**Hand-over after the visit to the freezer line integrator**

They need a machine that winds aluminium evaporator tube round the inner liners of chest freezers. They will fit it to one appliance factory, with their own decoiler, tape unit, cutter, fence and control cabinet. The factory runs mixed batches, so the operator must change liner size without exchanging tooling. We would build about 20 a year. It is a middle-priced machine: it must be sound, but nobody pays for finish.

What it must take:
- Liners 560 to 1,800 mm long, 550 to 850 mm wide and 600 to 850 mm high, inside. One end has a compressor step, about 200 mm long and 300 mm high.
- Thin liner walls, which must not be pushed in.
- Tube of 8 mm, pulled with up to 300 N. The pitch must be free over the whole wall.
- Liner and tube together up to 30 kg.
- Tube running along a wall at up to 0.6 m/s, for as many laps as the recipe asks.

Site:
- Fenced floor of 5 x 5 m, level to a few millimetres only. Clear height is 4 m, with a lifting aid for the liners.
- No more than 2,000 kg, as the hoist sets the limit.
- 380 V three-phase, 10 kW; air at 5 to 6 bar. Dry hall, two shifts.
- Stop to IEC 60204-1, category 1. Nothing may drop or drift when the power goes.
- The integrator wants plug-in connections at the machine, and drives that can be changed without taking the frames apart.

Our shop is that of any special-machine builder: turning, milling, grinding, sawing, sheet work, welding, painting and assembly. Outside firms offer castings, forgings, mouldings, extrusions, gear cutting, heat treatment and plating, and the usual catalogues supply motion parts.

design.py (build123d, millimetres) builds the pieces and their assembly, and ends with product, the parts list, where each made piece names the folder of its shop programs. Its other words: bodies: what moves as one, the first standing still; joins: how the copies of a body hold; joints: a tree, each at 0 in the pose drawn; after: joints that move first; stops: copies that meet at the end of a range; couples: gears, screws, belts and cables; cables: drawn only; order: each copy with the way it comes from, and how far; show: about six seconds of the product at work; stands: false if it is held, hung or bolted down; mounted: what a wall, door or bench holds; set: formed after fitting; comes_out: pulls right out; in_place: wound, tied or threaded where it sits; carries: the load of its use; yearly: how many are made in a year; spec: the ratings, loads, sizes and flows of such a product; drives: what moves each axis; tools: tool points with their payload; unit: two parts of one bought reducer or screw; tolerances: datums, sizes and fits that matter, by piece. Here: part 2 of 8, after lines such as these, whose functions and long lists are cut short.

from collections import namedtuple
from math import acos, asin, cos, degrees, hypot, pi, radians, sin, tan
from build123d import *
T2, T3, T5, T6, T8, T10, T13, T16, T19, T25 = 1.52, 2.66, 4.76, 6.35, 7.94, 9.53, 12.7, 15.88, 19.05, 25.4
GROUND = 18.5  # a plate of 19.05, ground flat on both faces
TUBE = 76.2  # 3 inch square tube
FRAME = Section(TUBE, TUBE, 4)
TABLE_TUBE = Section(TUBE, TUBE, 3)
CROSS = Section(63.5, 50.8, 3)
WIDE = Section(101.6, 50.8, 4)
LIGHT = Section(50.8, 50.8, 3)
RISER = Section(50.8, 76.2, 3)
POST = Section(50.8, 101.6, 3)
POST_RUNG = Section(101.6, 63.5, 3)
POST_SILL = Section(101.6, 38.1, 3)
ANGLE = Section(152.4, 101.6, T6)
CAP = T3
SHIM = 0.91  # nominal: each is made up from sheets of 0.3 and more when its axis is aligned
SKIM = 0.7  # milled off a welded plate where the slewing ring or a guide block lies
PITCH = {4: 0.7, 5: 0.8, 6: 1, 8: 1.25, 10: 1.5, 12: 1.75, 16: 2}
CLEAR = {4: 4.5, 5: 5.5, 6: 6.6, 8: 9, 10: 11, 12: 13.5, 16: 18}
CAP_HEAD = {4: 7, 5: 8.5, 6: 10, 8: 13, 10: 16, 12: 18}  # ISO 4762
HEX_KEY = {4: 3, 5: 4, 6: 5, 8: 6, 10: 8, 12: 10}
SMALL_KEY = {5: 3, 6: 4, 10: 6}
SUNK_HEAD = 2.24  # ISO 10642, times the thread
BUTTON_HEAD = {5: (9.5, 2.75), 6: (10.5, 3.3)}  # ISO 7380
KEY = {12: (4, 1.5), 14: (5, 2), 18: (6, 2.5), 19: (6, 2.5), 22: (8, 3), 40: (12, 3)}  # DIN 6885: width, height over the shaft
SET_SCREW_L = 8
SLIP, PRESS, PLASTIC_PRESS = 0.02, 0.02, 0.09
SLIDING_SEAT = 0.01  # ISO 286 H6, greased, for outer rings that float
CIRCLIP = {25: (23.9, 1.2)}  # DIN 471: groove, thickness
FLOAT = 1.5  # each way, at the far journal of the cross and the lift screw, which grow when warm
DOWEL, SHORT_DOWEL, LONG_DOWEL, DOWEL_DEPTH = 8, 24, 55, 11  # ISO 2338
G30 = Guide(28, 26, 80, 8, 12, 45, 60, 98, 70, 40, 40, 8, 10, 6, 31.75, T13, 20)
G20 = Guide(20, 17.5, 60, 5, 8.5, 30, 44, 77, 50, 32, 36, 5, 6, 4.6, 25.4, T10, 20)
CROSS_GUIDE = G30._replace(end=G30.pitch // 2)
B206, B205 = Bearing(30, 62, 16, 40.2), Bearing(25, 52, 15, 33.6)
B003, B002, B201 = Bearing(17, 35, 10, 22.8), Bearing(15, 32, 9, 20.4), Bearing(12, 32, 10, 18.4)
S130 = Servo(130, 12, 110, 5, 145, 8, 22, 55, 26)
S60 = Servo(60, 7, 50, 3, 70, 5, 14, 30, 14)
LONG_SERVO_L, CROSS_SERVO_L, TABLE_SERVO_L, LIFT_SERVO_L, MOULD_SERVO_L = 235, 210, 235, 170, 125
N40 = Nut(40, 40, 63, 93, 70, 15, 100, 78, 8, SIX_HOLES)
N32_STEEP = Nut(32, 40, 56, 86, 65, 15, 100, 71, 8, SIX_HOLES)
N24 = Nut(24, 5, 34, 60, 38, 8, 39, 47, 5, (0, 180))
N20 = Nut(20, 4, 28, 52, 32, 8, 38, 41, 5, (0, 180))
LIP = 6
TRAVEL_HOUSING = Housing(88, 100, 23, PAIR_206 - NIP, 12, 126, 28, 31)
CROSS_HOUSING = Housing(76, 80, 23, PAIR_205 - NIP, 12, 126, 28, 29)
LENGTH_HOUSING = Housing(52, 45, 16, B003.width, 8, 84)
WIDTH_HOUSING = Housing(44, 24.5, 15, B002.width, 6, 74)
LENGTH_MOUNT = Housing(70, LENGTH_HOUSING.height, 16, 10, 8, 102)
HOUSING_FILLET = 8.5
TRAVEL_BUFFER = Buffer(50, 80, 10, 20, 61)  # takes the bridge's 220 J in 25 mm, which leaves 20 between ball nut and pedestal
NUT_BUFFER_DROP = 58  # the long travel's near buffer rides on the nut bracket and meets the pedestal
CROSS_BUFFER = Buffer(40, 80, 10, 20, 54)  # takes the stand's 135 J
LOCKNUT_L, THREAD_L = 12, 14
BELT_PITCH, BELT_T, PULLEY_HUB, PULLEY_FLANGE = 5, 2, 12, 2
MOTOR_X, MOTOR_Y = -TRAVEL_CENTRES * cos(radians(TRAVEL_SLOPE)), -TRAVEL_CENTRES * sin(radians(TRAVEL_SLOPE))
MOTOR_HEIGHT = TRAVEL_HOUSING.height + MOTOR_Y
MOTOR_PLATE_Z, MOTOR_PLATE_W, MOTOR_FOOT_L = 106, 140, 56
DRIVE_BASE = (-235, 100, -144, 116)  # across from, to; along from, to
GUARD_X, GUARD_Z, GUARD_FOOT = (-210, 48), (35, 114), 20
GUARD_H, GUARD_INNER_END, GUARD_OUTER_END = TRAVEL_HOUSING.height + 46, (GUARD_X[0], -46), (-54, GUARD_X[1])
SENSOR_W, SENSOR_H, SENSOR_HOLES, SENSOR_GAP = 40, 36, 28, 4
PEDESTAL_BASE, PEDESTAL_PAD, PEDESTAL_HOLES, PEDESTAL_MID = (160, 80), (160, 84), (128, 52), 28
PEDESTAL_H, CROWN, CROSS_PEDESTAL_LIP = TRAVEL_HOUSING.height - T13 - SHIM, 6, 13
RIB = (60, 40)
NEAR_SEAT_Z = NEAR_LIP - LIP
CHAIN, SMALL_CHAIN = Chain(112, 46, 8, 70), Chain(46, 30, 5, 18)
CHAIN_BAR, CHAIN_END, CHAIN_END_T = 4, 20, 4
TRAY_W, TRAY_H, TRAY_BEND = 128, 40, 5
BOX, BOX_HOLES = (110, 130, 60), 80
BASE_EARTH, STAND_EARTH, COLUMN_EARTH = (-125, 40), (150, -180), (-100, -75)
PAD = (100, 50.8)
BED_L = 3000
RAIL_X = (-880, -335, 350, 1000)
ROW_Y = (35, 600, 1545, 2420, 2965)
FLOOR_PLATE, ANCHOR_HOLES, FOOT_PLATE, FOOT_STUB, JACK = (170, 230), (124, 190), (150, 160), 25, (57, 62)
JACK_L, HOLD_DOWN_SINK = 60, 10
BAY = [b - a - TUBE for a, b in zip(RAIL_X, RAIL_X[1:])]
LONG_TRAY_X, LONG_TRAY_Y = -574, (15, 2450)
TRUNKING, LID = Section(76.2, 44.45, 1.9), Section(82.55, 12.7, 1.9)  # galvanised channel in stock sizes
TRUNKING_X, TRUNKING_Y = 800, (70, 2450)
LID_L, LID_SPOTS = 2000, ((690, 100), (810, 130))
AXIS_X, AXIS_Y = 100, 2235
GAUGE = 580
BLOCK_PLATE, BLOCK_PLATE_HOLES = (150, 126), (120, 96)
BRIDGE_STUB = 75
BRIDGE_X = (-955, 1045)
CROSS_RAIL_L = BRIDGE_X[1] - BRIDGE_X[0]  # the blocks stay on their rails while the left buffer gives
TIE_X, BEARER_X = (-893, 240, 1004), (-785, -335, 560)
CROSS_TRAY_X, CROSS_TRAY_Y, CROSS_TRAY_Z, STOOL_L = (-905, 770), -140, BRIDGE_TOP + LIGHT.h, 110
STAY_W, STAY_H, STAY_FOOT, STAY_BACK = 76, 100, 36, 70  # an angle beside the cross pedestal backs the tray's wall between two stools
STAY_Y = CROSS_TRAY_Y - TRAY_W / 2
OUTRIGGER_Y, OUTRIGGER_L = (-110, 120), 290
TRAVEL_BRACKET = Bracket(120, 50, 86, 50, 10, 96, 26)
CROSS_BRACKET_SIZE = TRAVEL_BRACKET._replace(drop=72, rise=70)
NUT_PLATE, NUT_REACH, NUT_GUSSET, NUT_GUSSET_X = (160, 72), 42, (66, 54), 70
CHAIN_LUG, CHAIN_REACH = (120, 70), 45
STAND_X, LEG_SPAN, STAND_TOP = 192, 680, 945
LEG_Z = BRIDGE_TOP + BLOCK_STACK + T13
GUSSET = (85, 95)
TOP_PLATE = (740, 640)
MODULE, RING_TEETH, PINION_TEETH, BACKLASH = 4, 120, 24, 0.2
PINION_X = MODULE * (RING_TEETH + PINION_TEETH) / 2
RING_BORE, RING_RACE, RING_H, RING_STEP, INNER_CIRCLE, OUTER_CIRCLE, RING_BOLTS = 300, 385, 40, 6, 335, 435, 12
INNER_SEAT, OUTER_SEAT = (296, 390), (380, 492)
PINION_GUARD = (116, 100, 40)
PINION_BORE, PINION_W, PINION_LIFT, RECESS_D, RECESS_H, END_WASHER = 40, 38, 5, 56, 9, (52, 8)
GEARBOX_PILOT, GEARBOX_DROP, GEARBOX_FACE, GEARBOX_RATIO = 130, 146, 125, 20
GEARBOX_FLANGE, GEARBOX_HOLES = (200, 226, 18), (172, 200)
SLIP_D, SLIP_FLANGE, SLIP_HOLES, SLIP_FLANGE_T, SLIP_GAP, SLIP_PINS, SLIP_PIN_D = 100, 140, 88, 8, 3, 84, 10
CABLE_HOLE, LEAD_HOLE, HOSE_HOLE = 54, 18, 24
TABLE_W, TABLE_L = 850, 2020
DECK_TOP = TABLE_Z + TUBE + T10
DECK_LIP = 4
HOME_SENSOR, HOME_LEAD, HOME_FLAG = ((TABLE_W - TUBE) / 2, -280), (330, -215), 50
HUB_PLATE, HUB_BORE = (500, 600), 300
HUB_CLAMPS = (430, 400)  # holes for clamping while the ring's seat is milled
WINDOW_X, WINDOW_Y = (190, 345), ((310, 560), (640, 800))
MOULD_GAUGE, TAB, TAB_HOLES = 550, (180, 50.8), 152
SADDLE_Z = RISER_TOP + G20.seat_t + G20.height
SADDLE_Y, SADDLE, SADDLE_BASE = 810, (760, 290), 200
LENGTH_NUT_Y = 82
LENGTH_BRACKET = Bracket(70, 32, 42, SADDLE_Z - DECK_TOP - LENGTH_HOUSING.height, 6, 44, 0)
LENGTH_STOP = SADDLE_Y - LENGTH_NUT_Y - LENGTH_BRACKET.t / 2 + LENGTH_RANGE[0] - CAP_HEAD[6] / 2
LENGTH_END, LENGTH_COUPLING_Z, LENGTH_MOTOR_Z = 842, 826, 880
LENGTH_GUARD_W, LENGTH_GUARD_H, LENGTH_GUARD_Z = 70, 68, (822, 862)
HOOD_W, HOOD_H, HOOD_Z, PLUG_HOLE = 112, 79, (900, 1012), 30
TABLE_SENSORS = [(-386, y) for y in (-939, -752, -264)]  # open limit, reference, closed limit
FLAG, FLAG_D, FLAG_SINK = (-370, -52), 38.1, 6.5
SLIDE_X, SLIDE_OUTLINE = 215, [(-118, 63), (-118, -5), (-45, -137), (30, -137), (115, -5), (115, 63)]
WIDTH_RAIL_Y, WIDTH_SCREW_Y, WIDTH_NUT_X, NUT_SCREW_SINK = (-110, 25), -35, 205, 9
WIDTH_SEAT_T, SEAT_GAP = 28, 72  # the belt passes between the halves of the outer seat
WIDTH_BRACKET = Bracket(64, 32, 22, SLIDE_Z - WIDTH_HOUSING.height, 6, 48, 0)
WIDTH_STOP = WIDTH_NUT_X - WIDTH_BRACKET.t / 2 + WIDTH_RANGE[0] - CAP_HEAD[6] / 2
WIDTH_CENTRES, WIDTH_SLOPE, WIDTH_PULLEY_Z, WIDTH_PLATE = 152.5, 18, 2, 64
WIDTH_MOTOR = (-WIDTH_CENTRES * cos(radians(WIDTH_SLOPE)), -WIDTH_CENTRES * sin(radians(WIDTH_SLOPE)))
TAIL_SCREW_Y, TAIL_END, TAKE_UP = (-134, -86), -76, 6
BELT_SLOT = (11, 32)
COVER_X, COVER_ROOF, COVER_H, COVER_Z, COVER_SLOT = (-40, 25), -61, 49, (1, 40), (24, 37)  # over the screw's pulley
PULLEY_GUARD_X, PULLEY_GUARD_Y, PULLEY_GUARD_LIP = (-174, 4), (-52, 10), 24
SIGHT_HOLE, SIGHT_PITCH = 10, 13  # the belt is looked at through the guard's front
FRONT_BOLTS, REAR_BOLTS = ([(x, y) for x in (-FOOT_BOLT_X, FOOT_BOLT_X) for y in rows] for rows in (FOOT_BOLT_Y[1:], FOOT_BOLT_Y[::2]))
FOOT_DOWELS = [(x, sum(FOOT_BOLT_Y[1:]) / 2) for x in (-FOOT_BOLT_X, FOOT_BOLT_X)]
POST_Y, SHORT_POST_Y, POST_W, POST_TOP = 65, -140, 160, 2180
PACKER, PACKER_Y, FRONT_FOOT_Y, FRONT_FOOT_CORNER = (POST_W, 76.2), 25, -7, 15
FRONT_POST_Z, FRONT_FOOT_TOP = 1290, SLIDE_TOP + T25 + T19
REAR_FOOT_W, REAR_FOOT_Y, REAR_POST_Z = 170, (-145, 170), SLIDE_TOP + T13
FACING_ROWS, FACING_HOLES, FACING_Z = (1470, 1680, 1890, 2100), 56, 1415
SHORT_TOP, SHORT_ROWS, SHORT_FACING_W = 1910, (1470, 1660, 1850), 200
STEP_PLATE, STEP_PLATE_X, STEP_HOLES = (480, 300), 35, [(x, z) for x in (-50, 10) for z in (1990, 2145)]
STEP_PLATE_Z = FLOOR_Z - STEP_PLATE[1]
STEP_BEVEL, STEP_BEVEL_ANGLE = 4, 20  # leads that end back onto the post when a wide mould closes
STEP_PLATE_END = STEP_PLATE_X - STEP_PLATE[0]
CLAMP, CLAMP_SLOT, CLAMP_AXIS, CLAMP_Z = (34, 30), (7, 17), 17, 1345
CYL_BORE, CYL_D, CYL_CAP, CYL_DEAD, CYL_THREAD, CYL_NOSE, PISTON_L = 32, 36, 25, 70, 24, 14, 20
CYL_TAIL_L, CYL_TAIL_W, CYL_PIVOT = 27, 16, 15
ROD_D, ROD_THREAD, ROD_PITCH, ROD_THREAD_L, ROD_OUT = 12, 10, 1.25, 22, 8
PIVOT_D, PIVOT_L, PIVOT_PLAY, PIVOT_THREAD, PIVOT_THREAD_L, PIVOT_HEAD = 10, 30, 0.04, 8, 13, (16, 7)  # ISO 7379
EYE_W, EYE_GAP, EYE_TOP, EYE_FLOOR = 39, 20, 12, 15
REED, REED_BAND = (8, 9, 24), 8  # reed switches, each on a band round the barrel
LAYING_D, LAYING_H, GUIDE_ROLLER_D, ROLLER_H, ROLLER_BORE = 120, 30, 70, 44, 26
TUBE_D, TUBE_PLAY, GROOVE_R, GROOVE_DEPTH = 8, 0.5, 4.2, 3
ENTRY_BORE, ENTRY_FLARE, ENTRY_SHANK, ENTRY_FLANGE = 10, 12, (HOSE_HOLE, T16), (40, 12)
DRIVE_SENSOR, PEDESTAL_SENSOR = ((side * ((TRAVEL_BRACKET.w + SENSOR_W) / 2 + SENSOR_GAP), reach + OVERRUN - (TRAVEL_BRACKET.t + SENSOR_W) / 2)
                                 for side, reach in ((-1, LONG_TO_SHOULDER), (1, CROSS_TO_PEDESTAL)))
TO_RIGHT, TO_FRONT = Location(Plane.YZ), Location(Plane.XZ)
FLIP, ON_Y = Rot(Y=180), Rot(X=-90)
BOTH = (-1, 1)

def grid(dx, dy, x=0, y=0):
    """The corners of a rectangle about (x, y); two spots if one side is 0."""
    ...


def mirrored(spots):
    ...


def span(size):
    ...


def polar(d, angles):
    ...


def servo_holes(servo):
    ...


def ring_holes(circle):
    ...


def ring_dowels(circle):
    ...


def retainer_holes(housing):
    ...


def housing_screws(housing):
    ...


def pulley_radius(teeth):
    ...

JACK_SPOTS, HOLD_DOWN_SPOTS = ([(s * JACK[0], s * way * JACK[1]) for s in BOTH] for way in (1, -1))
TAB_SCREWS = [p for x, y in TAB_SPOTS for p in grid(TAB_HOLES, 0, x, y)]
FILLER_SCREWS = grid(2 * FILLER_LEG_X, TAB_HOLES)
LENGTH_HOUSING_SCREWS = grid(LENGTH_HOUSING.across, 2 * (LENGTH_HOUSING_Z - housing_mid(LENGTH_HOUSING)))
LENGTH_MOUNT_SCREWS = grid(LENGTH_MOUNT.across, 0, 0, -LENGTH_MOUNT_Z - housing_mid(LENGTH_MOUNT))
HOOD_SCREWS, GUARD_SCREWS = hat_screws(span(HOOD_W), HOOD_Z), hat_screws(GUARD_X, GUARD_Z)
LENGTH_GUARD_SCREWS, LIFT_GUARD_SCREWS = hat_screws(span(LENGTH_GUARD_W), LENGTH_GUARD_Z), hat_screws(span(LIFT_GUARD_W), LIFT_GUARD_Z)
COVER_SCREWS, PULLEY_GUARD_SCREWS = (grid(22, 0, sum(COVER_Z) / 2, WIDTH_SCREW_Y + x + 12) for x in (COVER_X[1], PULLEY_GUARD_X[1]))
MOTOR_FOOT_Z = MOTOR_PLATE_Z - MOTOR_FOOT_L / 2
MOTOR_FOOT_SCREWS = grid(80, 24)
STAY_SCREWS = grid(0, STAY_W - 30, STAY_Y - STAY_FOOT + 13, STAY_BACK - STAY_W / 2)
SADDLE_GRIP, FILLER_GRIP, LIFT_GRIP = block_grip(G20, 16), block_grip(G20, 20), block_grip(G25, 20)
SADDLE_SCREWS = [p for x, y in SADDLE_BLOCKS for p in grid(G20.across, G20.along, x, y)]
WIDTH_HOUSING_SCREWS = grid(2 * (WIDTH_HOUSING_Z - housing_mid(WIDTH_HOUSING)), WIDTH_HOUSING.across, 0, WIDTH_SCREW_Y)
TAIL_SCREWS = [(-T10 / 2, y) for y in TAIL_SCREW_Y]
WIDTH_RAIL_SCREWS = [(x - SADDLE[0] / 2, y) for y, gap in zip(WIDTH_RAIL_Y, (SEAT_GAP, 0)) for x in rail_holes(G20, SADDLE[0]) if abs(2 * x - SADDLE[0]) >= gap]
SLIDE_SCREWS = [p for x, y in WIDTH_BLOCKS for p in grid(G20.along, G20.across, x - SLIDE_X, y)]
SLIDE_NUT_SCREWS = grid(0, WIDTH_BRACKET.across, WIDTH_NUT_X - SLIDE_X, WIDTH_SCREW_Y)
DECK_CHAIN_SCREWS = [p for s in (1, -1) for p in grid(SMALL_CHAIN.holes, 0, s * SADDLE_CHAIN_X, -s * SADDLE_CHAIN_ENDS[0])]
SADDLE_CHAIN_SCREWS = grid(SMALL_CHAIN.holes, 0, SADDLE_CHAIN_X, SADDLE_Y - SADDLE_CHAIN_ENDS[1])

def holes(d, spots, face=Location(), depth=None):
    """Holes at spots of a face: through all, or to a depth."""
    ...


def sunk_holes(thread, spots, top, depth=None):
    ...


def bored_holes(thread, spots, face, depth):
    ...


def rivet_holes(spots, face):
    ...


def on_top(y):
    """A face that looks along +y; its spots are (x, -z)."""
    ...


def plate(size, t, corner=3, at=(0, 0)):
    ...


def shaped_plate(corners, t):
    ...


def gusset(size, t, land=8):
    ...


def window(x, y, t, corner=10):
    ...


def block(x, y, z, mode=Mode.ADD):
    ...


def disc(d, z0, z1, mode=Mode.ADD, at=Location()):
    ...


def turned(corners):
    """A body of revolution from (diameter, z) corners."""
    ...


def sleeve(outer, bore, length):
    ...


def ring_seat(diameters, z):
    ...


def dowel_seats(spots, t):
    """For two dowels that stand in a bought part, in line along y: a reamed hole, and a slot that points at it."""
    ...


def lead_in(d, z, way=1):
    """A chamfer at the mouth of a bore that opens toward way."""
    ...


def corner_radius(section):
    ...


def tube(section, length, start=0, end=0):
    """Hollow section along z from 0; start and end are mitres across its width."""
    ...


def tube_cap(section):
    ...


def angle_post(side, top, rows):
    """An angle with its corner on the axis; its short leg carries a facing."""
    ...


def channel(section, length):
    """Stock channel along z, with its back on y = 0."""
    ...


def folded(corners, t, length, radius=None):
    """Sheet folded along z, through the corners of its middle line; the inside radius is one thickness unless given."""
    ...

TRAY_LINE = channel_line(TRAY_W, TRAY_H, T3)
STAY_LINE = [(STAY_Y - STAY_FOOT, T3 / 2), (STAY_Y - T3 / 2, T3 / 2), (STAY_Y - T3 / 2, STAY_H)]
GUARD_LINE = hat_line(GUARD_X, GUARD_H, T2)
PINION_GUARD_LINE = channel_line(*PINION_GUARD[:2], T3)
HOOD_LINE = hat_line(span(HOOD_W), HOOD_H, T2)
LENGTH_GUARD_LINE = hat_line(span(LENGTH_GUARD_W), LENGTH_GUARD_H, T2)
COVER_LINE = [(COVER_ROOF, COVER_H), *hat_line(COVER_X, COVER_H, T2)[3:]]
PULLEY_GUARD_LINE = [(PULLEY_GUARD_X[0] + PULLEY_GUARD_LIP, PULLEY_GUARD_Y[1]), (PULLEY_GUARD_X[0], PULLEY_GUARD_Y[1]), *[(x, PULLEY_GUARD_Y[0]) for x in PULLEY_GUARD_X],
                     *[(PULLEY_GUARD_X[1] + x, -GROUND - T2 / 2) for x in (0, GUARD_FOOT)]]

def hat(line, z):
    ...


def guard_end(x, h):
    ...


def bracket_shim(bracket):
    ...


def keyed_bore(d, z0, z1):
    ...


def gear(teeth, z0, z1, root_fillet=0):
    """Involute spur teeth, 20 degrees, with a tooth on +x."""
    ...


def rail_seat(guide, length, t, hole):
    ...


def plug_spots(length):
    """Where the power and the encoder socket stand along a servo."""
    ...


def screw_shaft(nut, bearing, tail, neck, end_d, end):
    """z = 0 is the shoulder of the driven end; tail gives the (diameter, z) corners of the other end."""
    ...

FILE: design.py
def ball_screw(nut, bearing, between, neck, end_d, end):
    """The far journal floats in its bearing, behind a circlip."""
    d, far = bearing.bore, -between - bearing.width - FLOAT - 5
    screw_shaft(nut, bearing, [(0, far), (d - 2, far), (d - SLIP, far + 1), (d - SLIP, FLOAT - between), (nut.d, FLOAT - between)], neck, end_d, end)
    groove, t = CIRCLIP[d]
    with BuildSketch(Plane.XY.offset(-between - bearing.width - FLOAT)) as ring:
        Circle(d)
        Circle(groove / 2, mode=Mode.SUBTRACT)
    extrude(ring.sketch, -t - 0.1, mode=Mode.SUBTRACT)


def circlip(bearing):
    groove, t = CIRCLIP[bearing.bore]
    sleeve(groove + 7, groove, t)
    block((0, groove), span(3), (0, t), Mode.SUBTRACT)


def nut_bracket(bracket, nut):
    plate((bracket.w, bracket.drop + bracket.rise), bracket.t, 2, (0, (bracket.rise - bracket.drop) / 2))
    holes(nut.body, [(0, 0)])
    lead_in(nut.body, 0, -1)
    holes(nut.screw, polar(nut.circle, nut.angles), FLIP, 2 * nut.screw + 2)
    holes(bracket.screw, grid(bracket.across, bracket.along, 0, -bracket.t / 2), on_top(bracket.rise), bracket.screw + 9)


def housing(size, bore, through):
    """A bearing block on two feet; z = 0 is the floor of its seat."""
    w, foot, low = size.w / 2, size.across / 2 + size.screw + 2, -size.height
    with BuildSketch(Plane.XY.offset(-size.lip)) as outline:
        Polygon((-foot, low), (foot, low), (foot, low + size.foot), (w, low + size.foot), (w, w), (-w, w), (-w, low + size.foot), (-foot, low + size.foot), align=None)
        fillet([v for v in outline.vertices() if abs(abs(v.X) - w) < 0.01 and v.Y < w - 1], HOUSING_FILLET)
        fillet(outline.vertices().group_by(Axis.Y)[-1], 4)
    extrude(outline.sketch, size.lip + size.seat)
    holes(through, [(0, 0)])
    disc(bore, 0, size.seat, Mode.SUBTRACT)
    lead_in(bore, size.seat)
    holes(CLEAR[size.screw], housing_screws(size), on_top(low + size.foot), size.foot)


def stud_buffer(size):
    turned([(0, -size.stud), (size.screw, -size.stud), (size.screw, 0), (size.d, 0), (size.d, size.length - 2), (size.d - 4, size.length), (0, size.length)])


def buffer_hole(buffer, lip):
    holes(buffer.screw, [(0, -buffer.drop)], Pos(0, 0, -lip) * FLIP, buffer.stud + 5 * PITCH[buffer.screw])


def fixed_housing(size, bearing, buffer):
    housing(size, bearing.outer - PRESS, bearing.outer - 10)
    holes(6, retainer_holes(size), Pos(0, 0, size.seat), 15)
    buffer_hole(buffer, size.lip)


def end_pedestal(size, bearing, lip, fit=-PRESS, floor=0):
    """An upright with a low crown; its face toward the nut lies at z = -lip, and its seat ends at z = floor."""
    w, low = size.w / 2, T13 + SHIM - size.height
    with BuildSketch(Plane.XY.offset(-lip)) as outline:
        with BuildLine():
            Polyline((-w, w - CROWN), (-w, low), (w, low), (w, w - CROWN))
            ThreePointArc((w, w - CROWN), (0, w), (-w, w - CROWN))
        make_face()
        fillet(outline.vertices().group_by(Axis.Y)[-1], CROWN)
    extrude(outline.sketch, lip + size.seat, dir=(0, 0, 1))
    holes(bearing.outer - 10, [(0, 0)])
    disc(bearing.outer + fit, floor, size.seat, Mode.SUBTRACT)
    lead_in(bearing.outer + fit, size.seat)


def retainer(size, bearing):
    plate((size.w - 4, size.w - 4), T6, 4)
    holes(bearing.outer - 10, [(0, 0)])
    holes(CLEAR[6], retainer_holes(size))


def locknut(bearing):
    outer = bearing.bore + 14
    turned([(bearing.bore, 0), (bearing.bore + 8, 0), (outer, 2), (outer, LOCKNUT_L), (bearing.bore, LOCKNUT_L)])
    with PolarLocations(outer / 2, 4):
        Box(4, 5, 4 * LOCKNUT_L, mode=Mode.SUBTRACT)


def pulley(teeth, belt, bore, keyed=True):
    r, start = pulley_radius(teeth), PULLEY_HUB + PULLEY_FLANGE
    with BuildSketch(Plane.XY.offset(start)) as wheel:
        Circle(r)
        with PolarLocations(r - 0.6, teeth):
            Circle(1.55, mode=Mode.SUBTRACT)
    extrude(wheel.sketch, belt + 2)
    disc(bore + 2 * SET_SCREW_L, 0, PULLEY_HUB)
    end = start + belt + 2 + PULLEY_FLANGE
    for z in (PULLEY_HUB, end - PULLEY_FLANGE):
        disc(2 * r + 6, z, z + PULLEY_FLANGE)
    keyed_bore(bore, 0, end) if keyed else holes(bore + SLIP, [(0, 0)])
    holes(6, [(0, -PULLEY_HUB / 2)], on_top(bore + SET_SCREW_L), bore + SET_SCREW_L)


def belt(teeth, other, centre, width):
    """A closed belt round a pulley on the axis and another at centre; its teeth are left off."""
    far = hypot(*centre)
    turn = Vector(*centre).get_signed_angle(Vector(1, 0))
    wrap = degrees(acos((pulley_radius(teeth) - pulley_radius(other)) / far))
    with BuildSketch() as loop:
        for extra, mode in ((BELT_T, Mode.ADD), (0, Mode.SUBTRACT)):
            near = polar(2 * (pulley_radius(teeth) + extra), (turn + wrap, turn + 180, turn - wrap))
            away = [(x + centre[0], y + centre[1]) for x, y in polar(2 * (pulley_radius(other) + extra), (turn - wrap, turn, turn + wrap))]
            with BuildLine():
                ThreePointArc(*near)
                Line(near[2], away[0])
                ThreePointArc(*away)
                Line(away[2], near[0])
            make_face(mode=mode)
    extrude(loop.sketch, width)


def coupling(size, first, second):
    d, length = size
    turned([(0, 0), (d, 0), (d, 0.36 * length), (d - 5, 0.36 * length), (d - 5, 0.64 * length), (d, 0.64 * length), (d, length), (0, length)])
    keyed_bore(first, 0, length / 2)
    keyed_bore(second, length / 2, length)
    holes(6, [(0, -6), (0, 6 - length)], on_top(d), d)


def chain_links(path, r, chain, hung=False):
    """Links of half the bend radius along a path that starts at an end bracket; they are drawn as one piece."""
    h, inner, count = chain.h, chain.w - 2 * chain.side, round(2 * path.length / r)
    first = int(2 * CHAIN_END * count / path.length) + 1
    x, y = (path @ 0).X + CHAIN_END, (path @ 0).Y + (h if hung else -h) / 2
    at = lambda k: Pos(path @ (k / count)) * Rot(Z=(path % (k / count)).get_signed_angle(Vector(1, 0)))
    with BuildSketch() as side:
        trace(path, h)
        with Locations(*[at(k) * Pos(0, s * h / 2) for k in range(first, count) for s in BOTH]):
            Rectangle(9, 9, rotation=45, mode=Mode.SUBTRACT)
    with BuildSketch() as room:
        trace(path, h + 2)
        with Locations(*[at(k + 0.5) * Pos(0, s * (h / 2 - CHAIN_END_T - 1 - CHAIN_BAR / 2)) for k in range(2, count) for s in BOTH]):
            Rectangle(r / 5, CHAIN_BAR, mode=Mode.SUBTRACT)
        with Locations((x, y)):
            Rectangle(2 * CHAIN_END + 4, 2 * CHAIN_END_T, mode=Mode.SUBTRACT)
    extrude(Pos(0, 0, -chain.w / 2) * side.sketch, chain.w, dir=(0, 0, 1))
    extrude(Pos(0, 0, -inner / 2) * room.sketch, inner, dir=(0, 0, 1), mode=Mode.SUBTRACT)
    if hung:
        holes(4, grid(0, chain.holes, x), on_top(y), CHAIN_END_T)
    else:
        with Locations(on_top(y)):
            sunk_holes(6, grid(0, chain.holes, x), CHAIN_END_T, CHAIN_END_T)


def chain_fixed_part(r, runs, tail, chain=CHAIN):
    """The bend lies about the origin, and both runs go toward -x."""
    with BuildLine() as middle:
        Line((-runs[0] - CHAIN_END, -r), (-tail, -r))
    chain_links(middle.wire(), r, chain)


def chain_moving_part(r, runs, tail, chain=CHAIN, hung=False):
    with BuildLine() as middle:
        Line((-runs[1] - CHAIN_END, r), (0, r))
        ThreePointArc((0, r), (r, 0), (0, -r))
        Line((0, -r), (-tail, -r))
    chain_links(middle.wire(), r, chain, hung)


def reed_spots(travel, at_work):
    """Where the piston stands along its barrel when drawn in and at work."""
    return [CYL_CAP + REED[2] / 2 + 1 + at - travel[0] for at in (travel[0], at_work)]


def air_barrel(travel, at_work):
    """z = 0 is the shoulder of the rear thread."""
    length = travel[1] - travel[0] + CYL_DEAD
    turned([(0, -CYL_TAIL_L), (CYL_THREAD, -CYL_TAIL_L), (CYL_THREAD, 0), (CYL_D + 4, 0), (CYL_D + 4, CYL_CAP), (CYL_D, CYL_CAP), (CYL_D, length - CYL_CAP),
            (CYL_D + 4, length - CYL_CAP), (CYL_D + 4, length), (CYL_THREAD, length), (CYL_THREAD, length + CYL_NOSE),
            (ROD_D + 0.06, length + CYL_NOSE), (ROD_D + 0.06, length - CYL_CAP), (0, length - CYL_CAP)])
    for s in BOTH:
        block(span(CYL_THREAD), sorted((s * CYL_TAIL_W / 2, s * CYL_THREAD)), (-CYL_TAIL_L, 0), Mode.SUBTRACT)
    holes(PIVOT_D, [(0, -CYL_PIVOT)], TO_FRONT)
    for z in (CYL_CAP / 2, length - CYL_CAP / 2):
        disc(11, CYL_D / 2, CYL_D / 2 + 8, at=Pos(0, 0, z) * ON_Y)
    for z in reed_spots(travel, at_work):
        disc(CYL_D + 2, *span(REED_BAND), at=Pos(0, 0, z))
        block(span(REED[0]), (CYL_D / 2 - 1, CYL_D / 2 + REED[1]), (z - REED[2] / 2, z + REED[2] / 2))
    disc(CYL_BORE, CYL_CAP, length - CYL_CAP, Mode.SUBTRACT)


def air_rod(stroke, extra=0):
    """As it lies in its barrel when drawn in."""
    shoulder = stroke + CYL_DEAD + CYL_NOSE + ROD_OUT + extra
    turned([(0, CYL_CAP), (CYL_BORE - 0.06, CYL_CAP), (CYL_BORE - 0.06, CYL_CAP + PISTON_L), (ROD_D, CYL_CAP + PISTON_L), (ROD_D, shoulder),
            (ROD_THREAD, shoulder), (ROD_THREAD, shoulder + ROD_THREAD_L), (0, shoulder + ROD_THREAD_L)])


def cylinder_eye(height):
    plate((EYE_W, height + EYE_TOP), T19, 0, (0, (EYE_TOP - height) / 2))
    window(span(EYE_GAP), (-EYE_FLOOR, 2 * EYE_TOP), T19, 3)
    holes(PIVOT_THREAD, [(0, T19 / 2)], TO_RIGHT)
    holes(PIVOT_D + SLIP, [(0, T19 / 2)], Pos(EYE_W / 2, 0) * TO_RIGHT, EYE_W / 2)


def grooved_roller(d, h):
    turned([(ROLLER_BORE, 0), (d - 4, 0), (d, 2), (d, h - 2), (d - 4, h), (ROLLER_BORE, h)])
    with Locations((0, 0, h / 2)):
        Torus(d / 2 - GROOVE_DEPTH + GROOVE_R, GROOVE_R, mode=Mode.SUBTRACT)
    disc(B201.outer - PLASTIC_PRESS, 0, B201.width, Mode.SUBTRACT)
    disc(B201.outer - PLASTIC_PRESS, h - B201.width, h, Mode.SUBTRACT)
    lead_in(B201.outer - PLASTIC_PRESS, 0, -1)
    lead_in(B201.outer - PLASTIC_PRESS, h)


def bell_mouth(shank, flange, flare):
    """A flanged bush for the tube, which pulls it against its seat; z = 0 lies under the flange."""
    d, length = shank[0] - PRESS + PLASTIC_PRESS, shank[1]
    with BuildSketch(Plane.XZ) as half:
        corners = [(ENTRY_BORE, -length), (d - 2, -length), (d, 2 - length), (d, 0), (flange[0], 0), flange, (ENTRY_BORE, flange[1])]
        Polygon(*[(across / 2, z) for across, z in corners], align=None)
        fillet(half.vertices().group_by(Axis.Y)[-1].sort_by(Axis.X)[0], flare)
    revolve(half.sketch, Axis.Z)


def hex_socket(size, top, depth):
    with BuildSketch(Plane.XY.offset(top)) as socket:
        RegularPolygon(size / 2, 6, major_radius=False)
    extrude(socket.sketch, -depth, mode=Mode.SUBTRACT)


def hexagon(size, height):
    with BuildSketch() as outline:
        RegularPolygon(size / 2, 6, major_radius=False, rotation=30)
    extrude(outline.sketch, height)


def cap_screw(d, length):
    turned([(0, -length), (d, -length), (d, 0), (CAP_HEAD[d], 0), (CAP_HEAD[d], d), (0, d)])
    hex_socket(HEX_KEY[d], d, 0.55 * d)


def sunk_screw(d, length):
    turned([(0, -length), (d, -length), (d, -(SUNK_HEAD - 1) * d / 2), (SUNK_HEAD * d, 0), (0, 0)])
    hex_socket(SMALL_KEY[d], 0, 0.44 * d)


def button_screw(d, length):
    head, high = BUTTON_HEAD[d]
    turned([(0, -length), (d, -length), (d, 0), (head, 0), (head, 0.15 * high), (0.9 * head, 0.4 * high), (0.47 * head, high), (0, high)])
    hex_socket(SMALL_KEY[d], high, 0.6 * high)


# ---------------------------------------------------------------- bed
def make_floor_plate():
    with BuildPart() as p:
        plate(FLOOR_PLATE, T16)
        holes(CLEAR[12], grid(*ANCHOR_HOLES))
        holes(10, HOLD_DOWN_SPOTS)
    return p.part


def make_foot_stub():
    with BuildPart() as p:
        tube(FRAME, FOOT_STUB)
    return p.part


def make_foot_plate():
    with BuildPart() as p:
        plate(FOOT_PLATE, T16)
        holes(12, JACK_SPOTS)
        bored_holes(10, HOLD_DOWN_SPOTS, Pos(0, 0, T16), HOLD_DOWN_SINK)
    return p.part


def make_bed_beam():
    with BuildPart() as p:
        tube(FRAME, BED_L - 2 * CAP)
    return p.part


def make_tube_cap():
    with BuildPart() as p:
        tube_cap(FRAME)
    return p.part


def make_left_cross_member():
    with BuildPart() as p:
        tube(CROSS, BAY[0])
        rivet_holes(grid(0, CHAIN.holes, 0, RAIL_X[0] + TUBE / 2 - LONG_TRAY_X), on_top(CROSS.h / 2))
    return p.part


def make_middle_cross_member():
    with BuildPart() as p:
        tube(CROSS, BAY[1])
    return p.part


def make_screw_bearer():
    with BuildPart() as p:
        tube(WIDE, BAY[1])
    return p.part


def make_right_cross_member():
    with BuildPart() as p:
        tube(CROSS, BAY[2])
        rivet_holes([(0, RAIL_X[2] + TUBE / 2 - TRUNKING_X)], on_top(CROSS.h / 2))
    return p.part


def make_long_rail_seat():
    with BuildPart() as p:
        rail_seat(G30, BED_L, G30.seat_t, G30.screw)
    return p.part


def make_pedestal_pad():
    with BuildPart() as p:
        plate(PEDESTAL_PAD, T13, at=(0, -PEDESTAL_MID))
        holes(10, grid(*PEDESTAL_HOLES, 0, -PEDESTAL_MID))
    return p.part


def make_drive_base():
    with BuildPart() as p:
        x0, x1, z0, z1 = DRIVE_BASE
        plate((x1 - x0, z1 - z0), T13, at=((x0 + x1) / 2, -(z0 + z1) / 2))
        holes(TRAVEL_HOUSING.screw, housing_screws(TRAVEL_HOUSING))
        holes(8, [(MOTOR_X + x, -MOTOR_FOOT_Z + y) for x, y in MOTOR_FOOT_SCREWS])
        holes(5, grid(SENSOR_HOLES, 0, *DRIVE_SENSOR) + GUARD_SCREWS)
        holes(6, [BASE_EARTH])
    return p.part


def make_mounting_pad():
    with BuildPart() as p:
        plate(PAD, T10)
        holes(5, grid(SENSOR_HOLES, 0) + grid(BOX_HOLES, 0))
    return p.part


def make_long_tray():
    with BuildPart() as p:
        folded(TRAY_LINE, T3, LONG_TRAY_Y[1] - LONG_TRAY_Y[0], TRAY_BEND)
        holes(CLEAR[6], [p for y in ROW_Y[:4] for p in grid(CHAIN.holes, 0, 0, LONG_TRAY_Y[0] - y)], on_top(T3), T3)
    return p.part


def make_trunking():
    with BuildPart() as p:
        channel(TRUNKING, TRUNKING_Y[1] - TRUNKING_Y[0])
        holes(CLEAR[6], [(0, TRUNKING_Y[0] - y) for y in ROW_Y[1:4]], on_top(TRUNKING.wall), TRUNKING.wall)
        holes(9, [(-z, y) for z in (20, 55, 90, 125) for y in (17, 34)], Rot(Y=90))
    return p.part


def make_trunking_lid():
    with BuildPart() as p:
        channel(LID, LID_L)
    return p.part


# ---------------------------------------------------------------- screw drives of the long and the cross travel
def make_pedestal_shim():
    with BuildPart() as p:
        plate(PEDESTAL_BASE, SHIM)
        holes(CLEAR[10], grid(*PEDESTAL_HOLES))
    return p.part


def make_pedestal_base():
    with BuildPart() as p:
        plate(PEDESTAL_BASE, T13)
        holes(CLEAR[10], grid(*PEDESTAL_HOLES))
    return p.part


def make_pedestal():
    with BuildPart() as p:
        end_pedestal(TRAVEL_HOUSING, B206, LIP, SLIDING_SEAT, NEAR_SEAT_Z)
    return p.part


def make_cross_pedestal():
    with BuildPart() as p:
        end_pedestal(CROSS_HOUSING, B205, CROSS_PEDESTAL_LIP)
        buffer_hole(CROSS_BUFFER, CROSS_PEDESTAL_LIP)
    return p.part


def make_pedestal_rib():
    with BuildPart() as p:
        gusset((32, 48), T10)
    return p.part


def make_travel_housing():
    with BuildPart() as p:
        fixed_housing(TRAVEL_HOUSING, B206, TRAVEL_BUFFER)
    return p.part


def make_travel_retainer():
    with BuildPart() as p:
        retainer(TRAVEL_HOUSING, B206)
    return p.part


def make_cross_housing():
    with BuildPart() as p:
        fixed_housing(CROSS_HOUSING, B205, CROSS_BUFFER)
    return p.part


def make_cross_retainer():
    return make_lift_retainer()


def make_travel_nut_bracket():
    with BuildPart() as p:
        nut_bracket(TRAVEL_BRACKET, N40)
        holes(TRAVEL_BUFFER.screw, [(0, -NUT_BUFFER_DROP)], Pos(0, 0, TRAVEL_BRACKET.t), TRAVEL_BUFFER.stud + 5 * PITCH[TRAVEL_BUFFER.screw])
    return p.part


def make_cross_nut_bracket():
    with BuildPart() as p:
        nut_bracket(CROSS_BRACKET_SIZE, N32_STEEP)
    return p.part


def make_travel_nut_shim():
    with BuildPart() as p:
        bracket_shim(TRAVEL_BRACKET)
    return p.part


def make_motor_foot():
    with BuildPart() as p:
        plate((MOTOR_PLATE_W, MOTOR_FOOT_L), T10, 0)
        with BuildSketch():
            with Locations(*MOTOR_FOOT_SCREWS):
                SlotOverall(20, 10)
        extrude(amount=T10, mode=Mode.SUBTRACT)
    return p.part


def make_motor_plate():
    with BuildPart() as p:
        low, high = -MOTOR_HEIGHT, MOTOR_PLATE_W / 2
        plate((MOTOR_PLATE_W, high - low), T10, 0, (0, (high + low) / 2))
        holes(S130.pilot + 0.4, [(0, 0)])
        holes(S130.screw, servo_holes(S130))
    return p.part


def make_belt_guard():
    with BuildPart() as p:
        hat(GUARD_LINE, GUARD_Z)
    return p.part


def make_inner_guard_end():
    with BuildPart() as p:
        guard_end(GUARD_INNER_END, GUARD_H)
    return p.part


def make_cross_guard_end():
    with BuildPart() as p:
        guard_end(GUARD_X, GUARD_H)
        window(span(CROSS_HOUSING.w + 4), span(2 * CROSS_HOUSING.height + CROSS_HOUSING.w + 4), T2, 4)
    return p.part


def make_outer_guard_end():
    with BuildPart() as p:
        guard_end(GUARD_OUTER_END, GUARD_H)
    return p.part


# ---------------------------------------------------------------- bridge
def make_block_plate():
    with BuildPart() as p:
        plate(BLOCK_PLATE, T16)
        holes(10, grid(*BLOCK_PLATE_HOLES))
        holes(CLEAR[G30.tap], grid(G30.across, G30.along))
        holes(15, grid(G30.across, G30.along), Pos(0, 0, T16), 9)
    return p.part


def make_block_shim():
    with BuildPart() as p:
        plate(BLOCK_PLATE, SHIM)
        holes(CLEAR[10], grid(*BLOCK_PLATE_HOLES))
    return p.part


def make_block_pad():
    with BuildPart() as p:
        plate(BLOCK_PLATE, T13)
        holes(CLEAR[10], grid(*BLOCK_PLATE_HOLES))
    return p.part


def make_bridge_stub():
    with BuildPart() as p:
        tube(FRAME, BRIDGE_STUB)
    return p.part


def make_bridge_beam():
    with BuildPart() as p:
        tube(FRAME, BRIDGE_X[1] - BRIDGE_X[0])
    return p.part


def make_bridge_tie():
    with BuildPart() as p:
        tube(FRAME, GAUGE - TUBE)
    return p.part


def make_tray_bearer():
    with BuildPart() as p:
        tube(LIGHT, GAUGE - TUBE)
    return p.part


def make_tray_stool():
    with BuildPart() as p:
        tube(LIGHT, STOOL_L)
        rivet_holes(grid(0, CHAIN.holes, 0, -STOOL_L / 2), on_top(LIGHT.h / 2))
    return p.part


def make_cross_pedestal_pad():
    with BuildPart() as p:
        plate(PEDESTAL_PAD, T13, at=(0, -PEDESTAL_MID))
        plate((SENSOR_W + 8, 160), T13, at=(PEDESTAL_SENSOR[0], PEDESTAL_SENSOR[1] - 56))
        block((STAY_Y - STAY_FOOT, 10 - PEDESTAL_PAD[0] / 2), (-PEDESTAL_MID, STAY_BACK), (0, T13))
        holes(6, STAY_SCREWS)
        holes(10, grid(*PEDESTAL_HOLES, 0, -PEDESTAL_MID))
        holes(5, grid(SENSOR_HOLES, 0, *PEDESTAL_SENSOR))
    return p.part


def make_outrigger():
    with BuildPart() as p:
        tube(FRAME, OUTRIGGER_L)
    return p.part


def make_cross_rail_seat():
    with BuildPart() as p:
        rail_seat(CROSS_GUIDE, CROSS_RAIL_L, G30.seat_t, G30.screw)
    return p.part


def make_nut_plate():
    with BuildPart() as p:
        plate(NUT_PLATE, T13, 0, (0, NUT_PLATE[1] / 2 - NUT_REACH))
        holes(CLEAR[TRAVEL_BRACKET.screw], grid(TRAVEL_BRACKET.across, TRAVEL_BRACKET.along))
    return p.part


def make_nut_gusset():
    with BuildPart() as p:
        gusset(NUT_GUSSET, T10)
    return p.part


def make_chain_lug():
    with BuildPart() as p:
        plate(CHAIN_LUG, T16, 0, (0, CHAIN_LUG[1] / 2 - CHAIN_REACH))
        holes(6, grid(CHAIN.holes, 0))
    return p.part


def make_cross_tray():
    with BuildPart() as p:
        folded(TRAY_LINE, T3, CROSS_TRAY_X[1] - CROSS_TRAY_X[0], TRAY_BEND)
        holes(CLEAR[6], [p for x in BEARER_X for p in grid(CHAIN.holes, 0, 0, CROSS_TRAY_X[0] - x)], on_top(T3), T3)
    return p.part


def make_tray_stay():
    with BuildPart() as p:
        folded(STAY_LINE, T3, STAY_W)
        holes(CLEAR[6], [(x, y - STAY_BACK) for x, y in STAY_SCREWS], on_top(T3), T3)
    return p.part


# ---------------------------------------------------------------- stand
def make_stand_leg():
    with BuildPart() as p:
        tube(FRAME, STAND_TOP - LEG_Z)
    return p.part


def make_stand_top_rung():
    with BuildPart() as p:
        tube(FRAME, LEG_SPAN - TUBE)
    return p.part


def make_stand_side_rung():
    return make_bridge_tie()


def make_stand_middle_rung():
    with BuildPart() as p:
        tube(LIGHT, LEG_SPAN - TUBE)
    return p.part


def make_stand_gusset():
    with BuildPart() as p:
        gusset(GUSSET, T6)
    return p.part

def make_stand_top_plate():
    with BuildPart() as p:
        plate(TOP_PLATE, T13, 8, (STAND_X - AXIS_X, 0))
        ring_seat(INNER_SEAT, T13 - SKIM)
        holes(SLIP_D + 4, [(0, 0)])
        holes(GEARBOX_PILOT + 4, [(PINION_X, 0)])
        holes(LEAD_HOLE, [HOME_LEAD])
        holes(12, ring_holes(INNER_CIRCLE))
        dowel_seats(ring_dowels(INNER_CIRCLE), T13)
        dowel_seats(grid(0, GEARBOX_HOLES[1], PINION_X), T13)
        holes(6, grid(SLIP_HOLES, SLIP_HOLES) + [STAND_EARTH])
        holes(5, grid(SENSOR_HOLES, 0, *HOME_SENSOR))
        holes(10, grid(*GEARBOX_HOLES, PINION_X))
    return p.part


def make_pinion():
    with BuildPart() as p:
        gear(PINION_TEETH, 0, PINION_W, 0.45 * MODULE)
        holes(PINION_BORE, [(0, 0)])
        block((0, PINION_BORE / 2 + KEY[PINION_BORE][1] + 0.3), span(KEY[PINION_BORE][0]), (0, PINION_W), Mode.SUBTRACT)
        disc(RECESS_D, PINION_W - RECESS_H, PINION_W, Mode.SUBTRACT)
        lead_in(PINION_BORE, 0, -1)
    return p.part


def make_pinion_guard():
    with BuildPart() as p:
        folded(PINION_GUARD_LINE, T3, PINION_GUARD[2])
    return p.part


def make_end_washer():
    with BuildPart() as p:
        disc(END_WASHER[0], 0, T8)
        sunk_holes(10, [(0, 0)], T8)
    return p.part


# ---------------------------------------------------------------- table
def make_hub_plate():
    with BuildPart() as p:
        plate(HUB_PLATE, T16, 20)
        ring_seat(OUTER_SEAT, 0)
        holes(HUB_BORE, [(0, 0)])
        holes(CLEAR[6], grid(*HUB_CLAMPS))
        holes(CLEAR[12], ring_holes(OUTER_CIRCLE))
        dowel_seats(ring_dowels(OUTER_CIRCLE), T16)
    return p.part


def make_home_flag():
    with BuildPart() as p:
        plate((HOME_FLAG, HOME_FLAG), T19)
    return p.part


def make_table_side_tube():
    with BuildPart() as p:
        tube(TABLE_TUBE, TABLE_L - 2 * CAP)
    return p.part


def make_table_cross_tube():
    with BuildPart() as p:
        tube(TABLE_TUBE, TABLE_W - 2 * TUBE)
    return p.part


def make_table_cap():
    return make_tube_cap()


def make_table_pad():
    return make_mounting_pad()


def make_deck():
    with BuildPart() as p:
        plate((TABLE_W + 2 * DECK_LIP, TABLE_L + 2 * DECK_LIP), T10, 5)
        for i in BOTH:
            for j in BOTH:
                for y0, y1 in WINDOW_Y:
                    window((i * WINDOW_X[0], i * WINDOW_X[1]), (j * y0, j * y1), T10)
        holes(CABLE_HOLE, [(0, 0)])
        holes(22, ring_holes(OUTER_CIRCLE))
        holes(CLEAR[SLIP_PIN_D], grid(SLIP_PINS, 0))
        holes(8, TAB_SCREWS + FILLER_SCREWS + LENGTH_HOUSING_SCREWS + LENGTH_MOUNT_SCREWS)
        holes(6, grid(0, 2 * LENGTH_STOP) + DECK_CHAIN_SCREWS)
        holes(5, HOOD_SCREWS + LENGTH_GUARD_SCREWS + [p for spot in TABLE_SENSORS for p in grid(SENSOR_HOLES, 0, *spot)])
    return p.part


def make_riser_tab():
    with BuildPart() as p:
        plate(TAB, T8)
        holes(CLEAR[8], grid(TAB_HOLES, 0))
    return p.part


def make_riser():
    with BuildPart() as p:
        tube(RISER, TABLE_L - 2 * CAP)
    return p.part


def make_riser_cap():
    with BuildPart() as p:
        tube_cap(RISER)
    return p.part


def make_length_rail_seat():
    with BuildPart() as p:
        rail_seat(G20, TABLE_L, G20.seat_t, G20.screw)
    return p.part


def make_length_housing():
    with BuildPart() as p:
        housing(LENGTH_HOUSING, B003.outer, B003.outer - 6)  # H7: it slides over its bearing by hand
    return p.part


def make_length_motor_mount():
    with BuildPart() as p:
        housing(LENGTH_MOUNT, S60.pilot, S60.pilot)
        holes(S60.screw, servo_holes(S60))
    return p.part


def make_length_nut_bracket():
    with BuildPart() as p:
        nut_bracket(LENGTH_BRACKET, N24)
    return p.part


def make_length_guard():
    with BuildPart() as p:
        hat(LENGTH_GUARD_LINE, LENGTH_GUARD_Z)
    return p.part


def make_motor_hood():
    with BuildPart() as p:
        hat(HOOD_LINE, HOOD_Z)
        sockets = [(LENGTH_HOUSING.height, LENGTH_MOTOR_Z - HOOD_Z[0] - z) for z in plug_spots(MOULD_SERVO_L)]
        holes(PLUG_HOLE, sockets, Pos((HOOD_W + T2) / 2, 0) * TO_RIGHT, T2)  # the servo's plugs go in through these
    return p.part


def make_hood_end():
    with BuildPart() as p:
        guard_end(span(HOOD_W), HOOD_H)
    return p.part


# ---------------------------------------------------------------- mould
def make_saddle():
    with BuildPart() as p:
        plate(SADDLE, GROUND)
        window(BELT_SLOT, (-SADDLE[1], WIDTH_SCREW_Y), GROUND, 6)
        with BuildSketch():
            with Locations(*TAIL_SCREWS):
                SlotCenterToCenter(TAKE_UP, CLEAR[5], rotation=90)
        extrude(amount=GROUND, mode=Mode.SUBTRACT)
        bored_holes(G20.tap, SADDLE_SCREWS, Pos(0, 0, GROUND), GROUND - SADDLE_GRIP)
        bored_holes(6, [FLAG], Pos(0, 0, GROUND), FLAG_SINK)
        holes(CLEAR[4], SADDLE_CHAIN_SCREWS)
        holes(CLEAR[6], grid(LENGTH_BRACKET.across, 0, 0, LENGTH_NUT_Y))
        holes(G20.screw, WIDTH_RAIL_SCREWS)
        holes(6, WIDTH_HOUSING_SCREWS + grid(2 * WIDTH_STOP, 0, 0, WIDTH_SCREW_Y))
        holes(5, COVER_SCREWS + PULLEY_GUARD_SCREWS)
    return p.part


def make_belt_cover():
    with BuildPart() as p:
        folded(COVER_LINE, T2, COVER_Z[1] - COVER_Z[0])
        holes(CLEAR[5], [(y - WIDTH_SCREW_Y, COVER_Z[0] - x) for x, y in COVER_SCREWS], on_top(T2), T2)
    return p.part


def make_cover_end():
    with BuildPart() as p:
        guard_end(COVER_X, COVER_H)
        window(span(COVER_SLOT[0]), span(2 * COVER_SLOT[1]), T2, 8)
    return p.part


def make_pulley_guard():
    with BuildPart() as p:
        wide = COVER_Z[1] - COVER_Z[0]
        folded(PULLEY_GUARD_LINE, T2, wide)
        holes(CLEAR[5], [(y - WIDTH_SCREW_Y, COVER_Z[0] - x) for x, y in PULLEY_GUARD_SCREWS], on_top(-GROUND), T2)
        sights = [at for k in (-1, 0, 1) for at in grid(SIGHT_PITCH, 0, wide / 2, sum(PULLEY_GUARD_Y) / 2 + k * SIGHT_PITCH)]
        holes(SIGHT_HOLE, sights, Pos(PULLEY_GUARD_X[0] - T2 / 2, 0) * Rot(Y=-90), T2)
    return p.part


def make_pulley_guard_cheek():
    with BuildPart() as p:
        (front, back), (low, high), edge = PULLEY_GUARD_X, PULLEY_GUARD_Y, -SADDLE[1] / 2 - WIDTH_SCREW_Y - 2
        shaped_plate([(front, low), (back, low), (back, -GROUND - 2), (edge, -GROUND - 2), (edge, high), (front, high)], T2)
    return p.part


def make_switch_flag():
    with BuildPart() as p:
        length = SADDLE_Z - DECK_TOP - SENSOR_H - 4
        disc(FLAG_D, -length, 0)
        holes(6, [(0, 0)], depth=20)
    return p.part


def make_width_rail_seat():
    with BuildPart() as p:
        rail_seat(G20, SADDLE[0], WIDTH_SEAT_T, CLEAR[G20.screw])
    return p.part


def make_short_rail_seat():
    with BuildPart() as p:
        rail_seat(G20, (SADDLE[0] - SEAT_GAP) // 2, WIDTH_SEAT_T, CLEAR[G20.screw])
    return p.part


def make_width_housing():
    with BuildPart() as p:
        housing(WIDTH_HOUSING, B002.outer, B002.outer - 6)  # H7: it slides over its bearing by hand
    return p.part


def make_width_nut_bracket():
    with BuildPart() as p:
        nut_bracket(WIDTH_BRACKET, N20)
    return p.part


def make_width_motor_plate():
    with BuildPart() as p:
        axis, half = WIDTH_SCREW_Y + WIDTH_MOTOR[0], WIDTH_PLATE / 2
        top, back = -GROUND - WIDTH_HOUSING.height - WIDTH_MOTOR[1], -SADDLE[1] / 2 - TAKE_UP / 2 - 1 - axis
        shaped_plate([(-half, -half), (TAIL_END - axis, -half), (TAIL_END - axis, top), (back, top), (back, half), (-half, half)], T10)
        holes(S60.pilot + 0.4, [(0, 0)])
        holes(S60.screw, servo_holes(S60))
        holes(5, [(y - axis, -T10 / 2) for y in TAIL_SCREW_Y], on_top(top), 18)
    return p.part


def make_slide_plate():
    with BuildPart() as p:
        with BuildSketch() as outline:
            Polygon(*SLIDE_OUTLINE, align=None)
            fillet(outline.vertices(), 5)
        extrude(amount=GROUND)
        bored_holes(G20.tap, SLIDE_SCREWS, Pos(0, 0, GROUND), GROUND - SADDLE_GRIP)
        bored_holes(WIDTH_BRACKET.screw, SLIDE_NUT_SCREWS, Pos(0, 0, GROUND), NUT_SCREW_SINK)
        holes(10, sorted({*FRONT_BOLTS, *REAR_BOLTS}))
        holes(DOWEL - PRESS, FOOT_DOWELS)
    return p.part


def make_mirrored_slide_plate():
    return mirror(make_slide_plate(), Plane.YZ)


def make_packer():
    with BuildPart() as p:
        plate(PACKER, T25, 0, (0, PACKER_Y))
        holes(CLEAR[10], FRONT_BOLTS)
        holes(DOWEL + SLIP, FOOT_DOWELS)
    return p.part


def make_front_post_foot():
    with BuildPart() as p:
        w, tongue = POST_W / 2, POST_W / 2 - POST.w
        side = [(w - FRONT_FOOT_CORNER, FRONT_FOOT_Y), (w, FRONT_FOOT_Y + FRONT_FOOT_CORNER), (w, POST_Y), (tongue, POST_Y), (tongue, POST_Y + POST.h)]
        shaped_plate(side + mirrored(side[::-1]), T19)
        holes(CLEAR[10], FRONT_BOLTS)
        holes(DOWEL + SLIP, FOOT_DOWELS)
    return p.part


def make_outer_post_tube():
    with BuildPart() as p:
        tube(POST, POST_TOP - CAP - FRONT_POST_Z)
        holes(CLEAR[6], [(0, z - FRONT_POST_Z) for z in FACING_ROWS], TO_FRONT)
        rivet_holes([p for z in FACING_ROWS for p in grid(FACING_HOLES, 0, 0, z - FRONT_POST_Z)], Pos(POST.w / 2, 0) * TO_RIGHT)
    return p.part


def make_inner_post_tube():
    with BuildPart() as p:
        tube(POST, POST_TOP - CAP - FRONT_POST_Z)
        holes(CLEAR[6], [(0, z - FRONT_POST_Z) for z in FACING_ROWS], Pos(0, -POST.h / 2) * TO_FRONT, POST.wall)
    return p.part


def make_post_rung():
    with BuildPart() as p:
        tube(POST_RUNG, POST_W - 2 * POST.w)
    return p.part


def make_post_sill():
    with BuildPart() as p:
        tube(POST_SILL, POST_W - 2 * POST.w)
    return p.part


def make_post_cap():
    with BuildPart() as p:
        plate((POST_W, POST.h), CAP, corner_radius(POST))
    return p.part


def make_facing():
    with BuildPart() as p:
        plate((POST.h, POST_TOP - FACING_Z), T5, at=(0, (POST_TOP - FACING_Z) / 2))
        sunk_holes(6, [p for z in FACING_ROWS for p in grid(FACING_HOLES, 0, 0, z - FACING_Z)], T5)
    return p.part


def make_rear_post_foot():
    with BuildPart() as p:
        plate((REAR_FOOT_W, REAR_FOOT_Y[1] - REAR_FOOT_Y[0]), T13, at=(0, sum(REAR_FOOT_Y) / 2))
        holes(CLEAR[10], REAR_BOLTS)
        holes(DOWEL + SLIP, FOOT_DOWELS)
    return p.part


def make_left_rear_post():
    with BuildPart() as p:
        angle_post(1, POST_TOP, FACING_ROWS)
        holes(6, [(x - POST_W / 2, z - REAR_POST_Z) for x, z in STEP_HOLES], TO_FRONT)
    return p.part


def make_right_rear_post():
    with BuildPart() as p:
        angle_post(-1, POST_TOP, FACING_ROWS)
    return p.part


def make_left_short_post():
    with BuildPart() as p:
        angle_post(1, SHORT_TOP, SHORT_ROWS)
    return p.part


def make_right_short_post():
    with BuildPart() as p:
        angle_post(-1, SHORT_TOP, SHORT_ROWS)
    return p.part


def make_post_rib():
    with BuildPart() as p:
        gusset(RIB, T6)
    return p.part


def make_short_facing():
    with BuildPart() as p:
        high = 2 * (SHORT_TOP - SHORT_ROWS[1])
        plate((SHORT_FACING_W, high), T5, at=((SHORT_FACING_W - ANGLE.h) / 2, 0))
        sunk_holes(6, [p for z in SHORT_ROWS for p in grid(FACING_HOLES, 0, 0, z - SHORT_ROWS[1])], T5)
    return p.part


def make_step_plate():
    with BuildPart() as p:
        plate(STEP_PLATE, T5, at=(STEP_PLATE_X - STEP_PLATE[0] / 2, STEP_PLATE[1] / 2))
        sunk_holes(6, [(x, z - STEP_PLATE_Z) for x, z in STEP_HOLES], T5)
        split(bisect_by=Plane(Pos(STEP_PLATE_END, 0, STEP_BEVEL) * Rot(Y=STEP_BEVEL_ANGLE)), keep=Keep.TOP)
    return p.part


def make_tube_clamp():
    with BuildPart() as p:
        plate(CLAMP, T19, 0, (CLAMP[0] / 2, CLAMP[1] / 2))
        window(CLAMP_SLOT, (CLAMP_AXIS - 6, 2 * CLAMP[1]), T19, 1.5)
        holes(8, [(CLAMP_AXIS, T19 / 2)], Pos(CLAMP[0], 0) * TO_RIGHT, CLAMP[0] - sum(CLAMP_SLOT) / 2)
    return p.part


def make_filler_leg():
    with BuildPart() as p:
        tube(LIGHT, SADDLE_Z - DECK_TOP - T8)
    return p.part
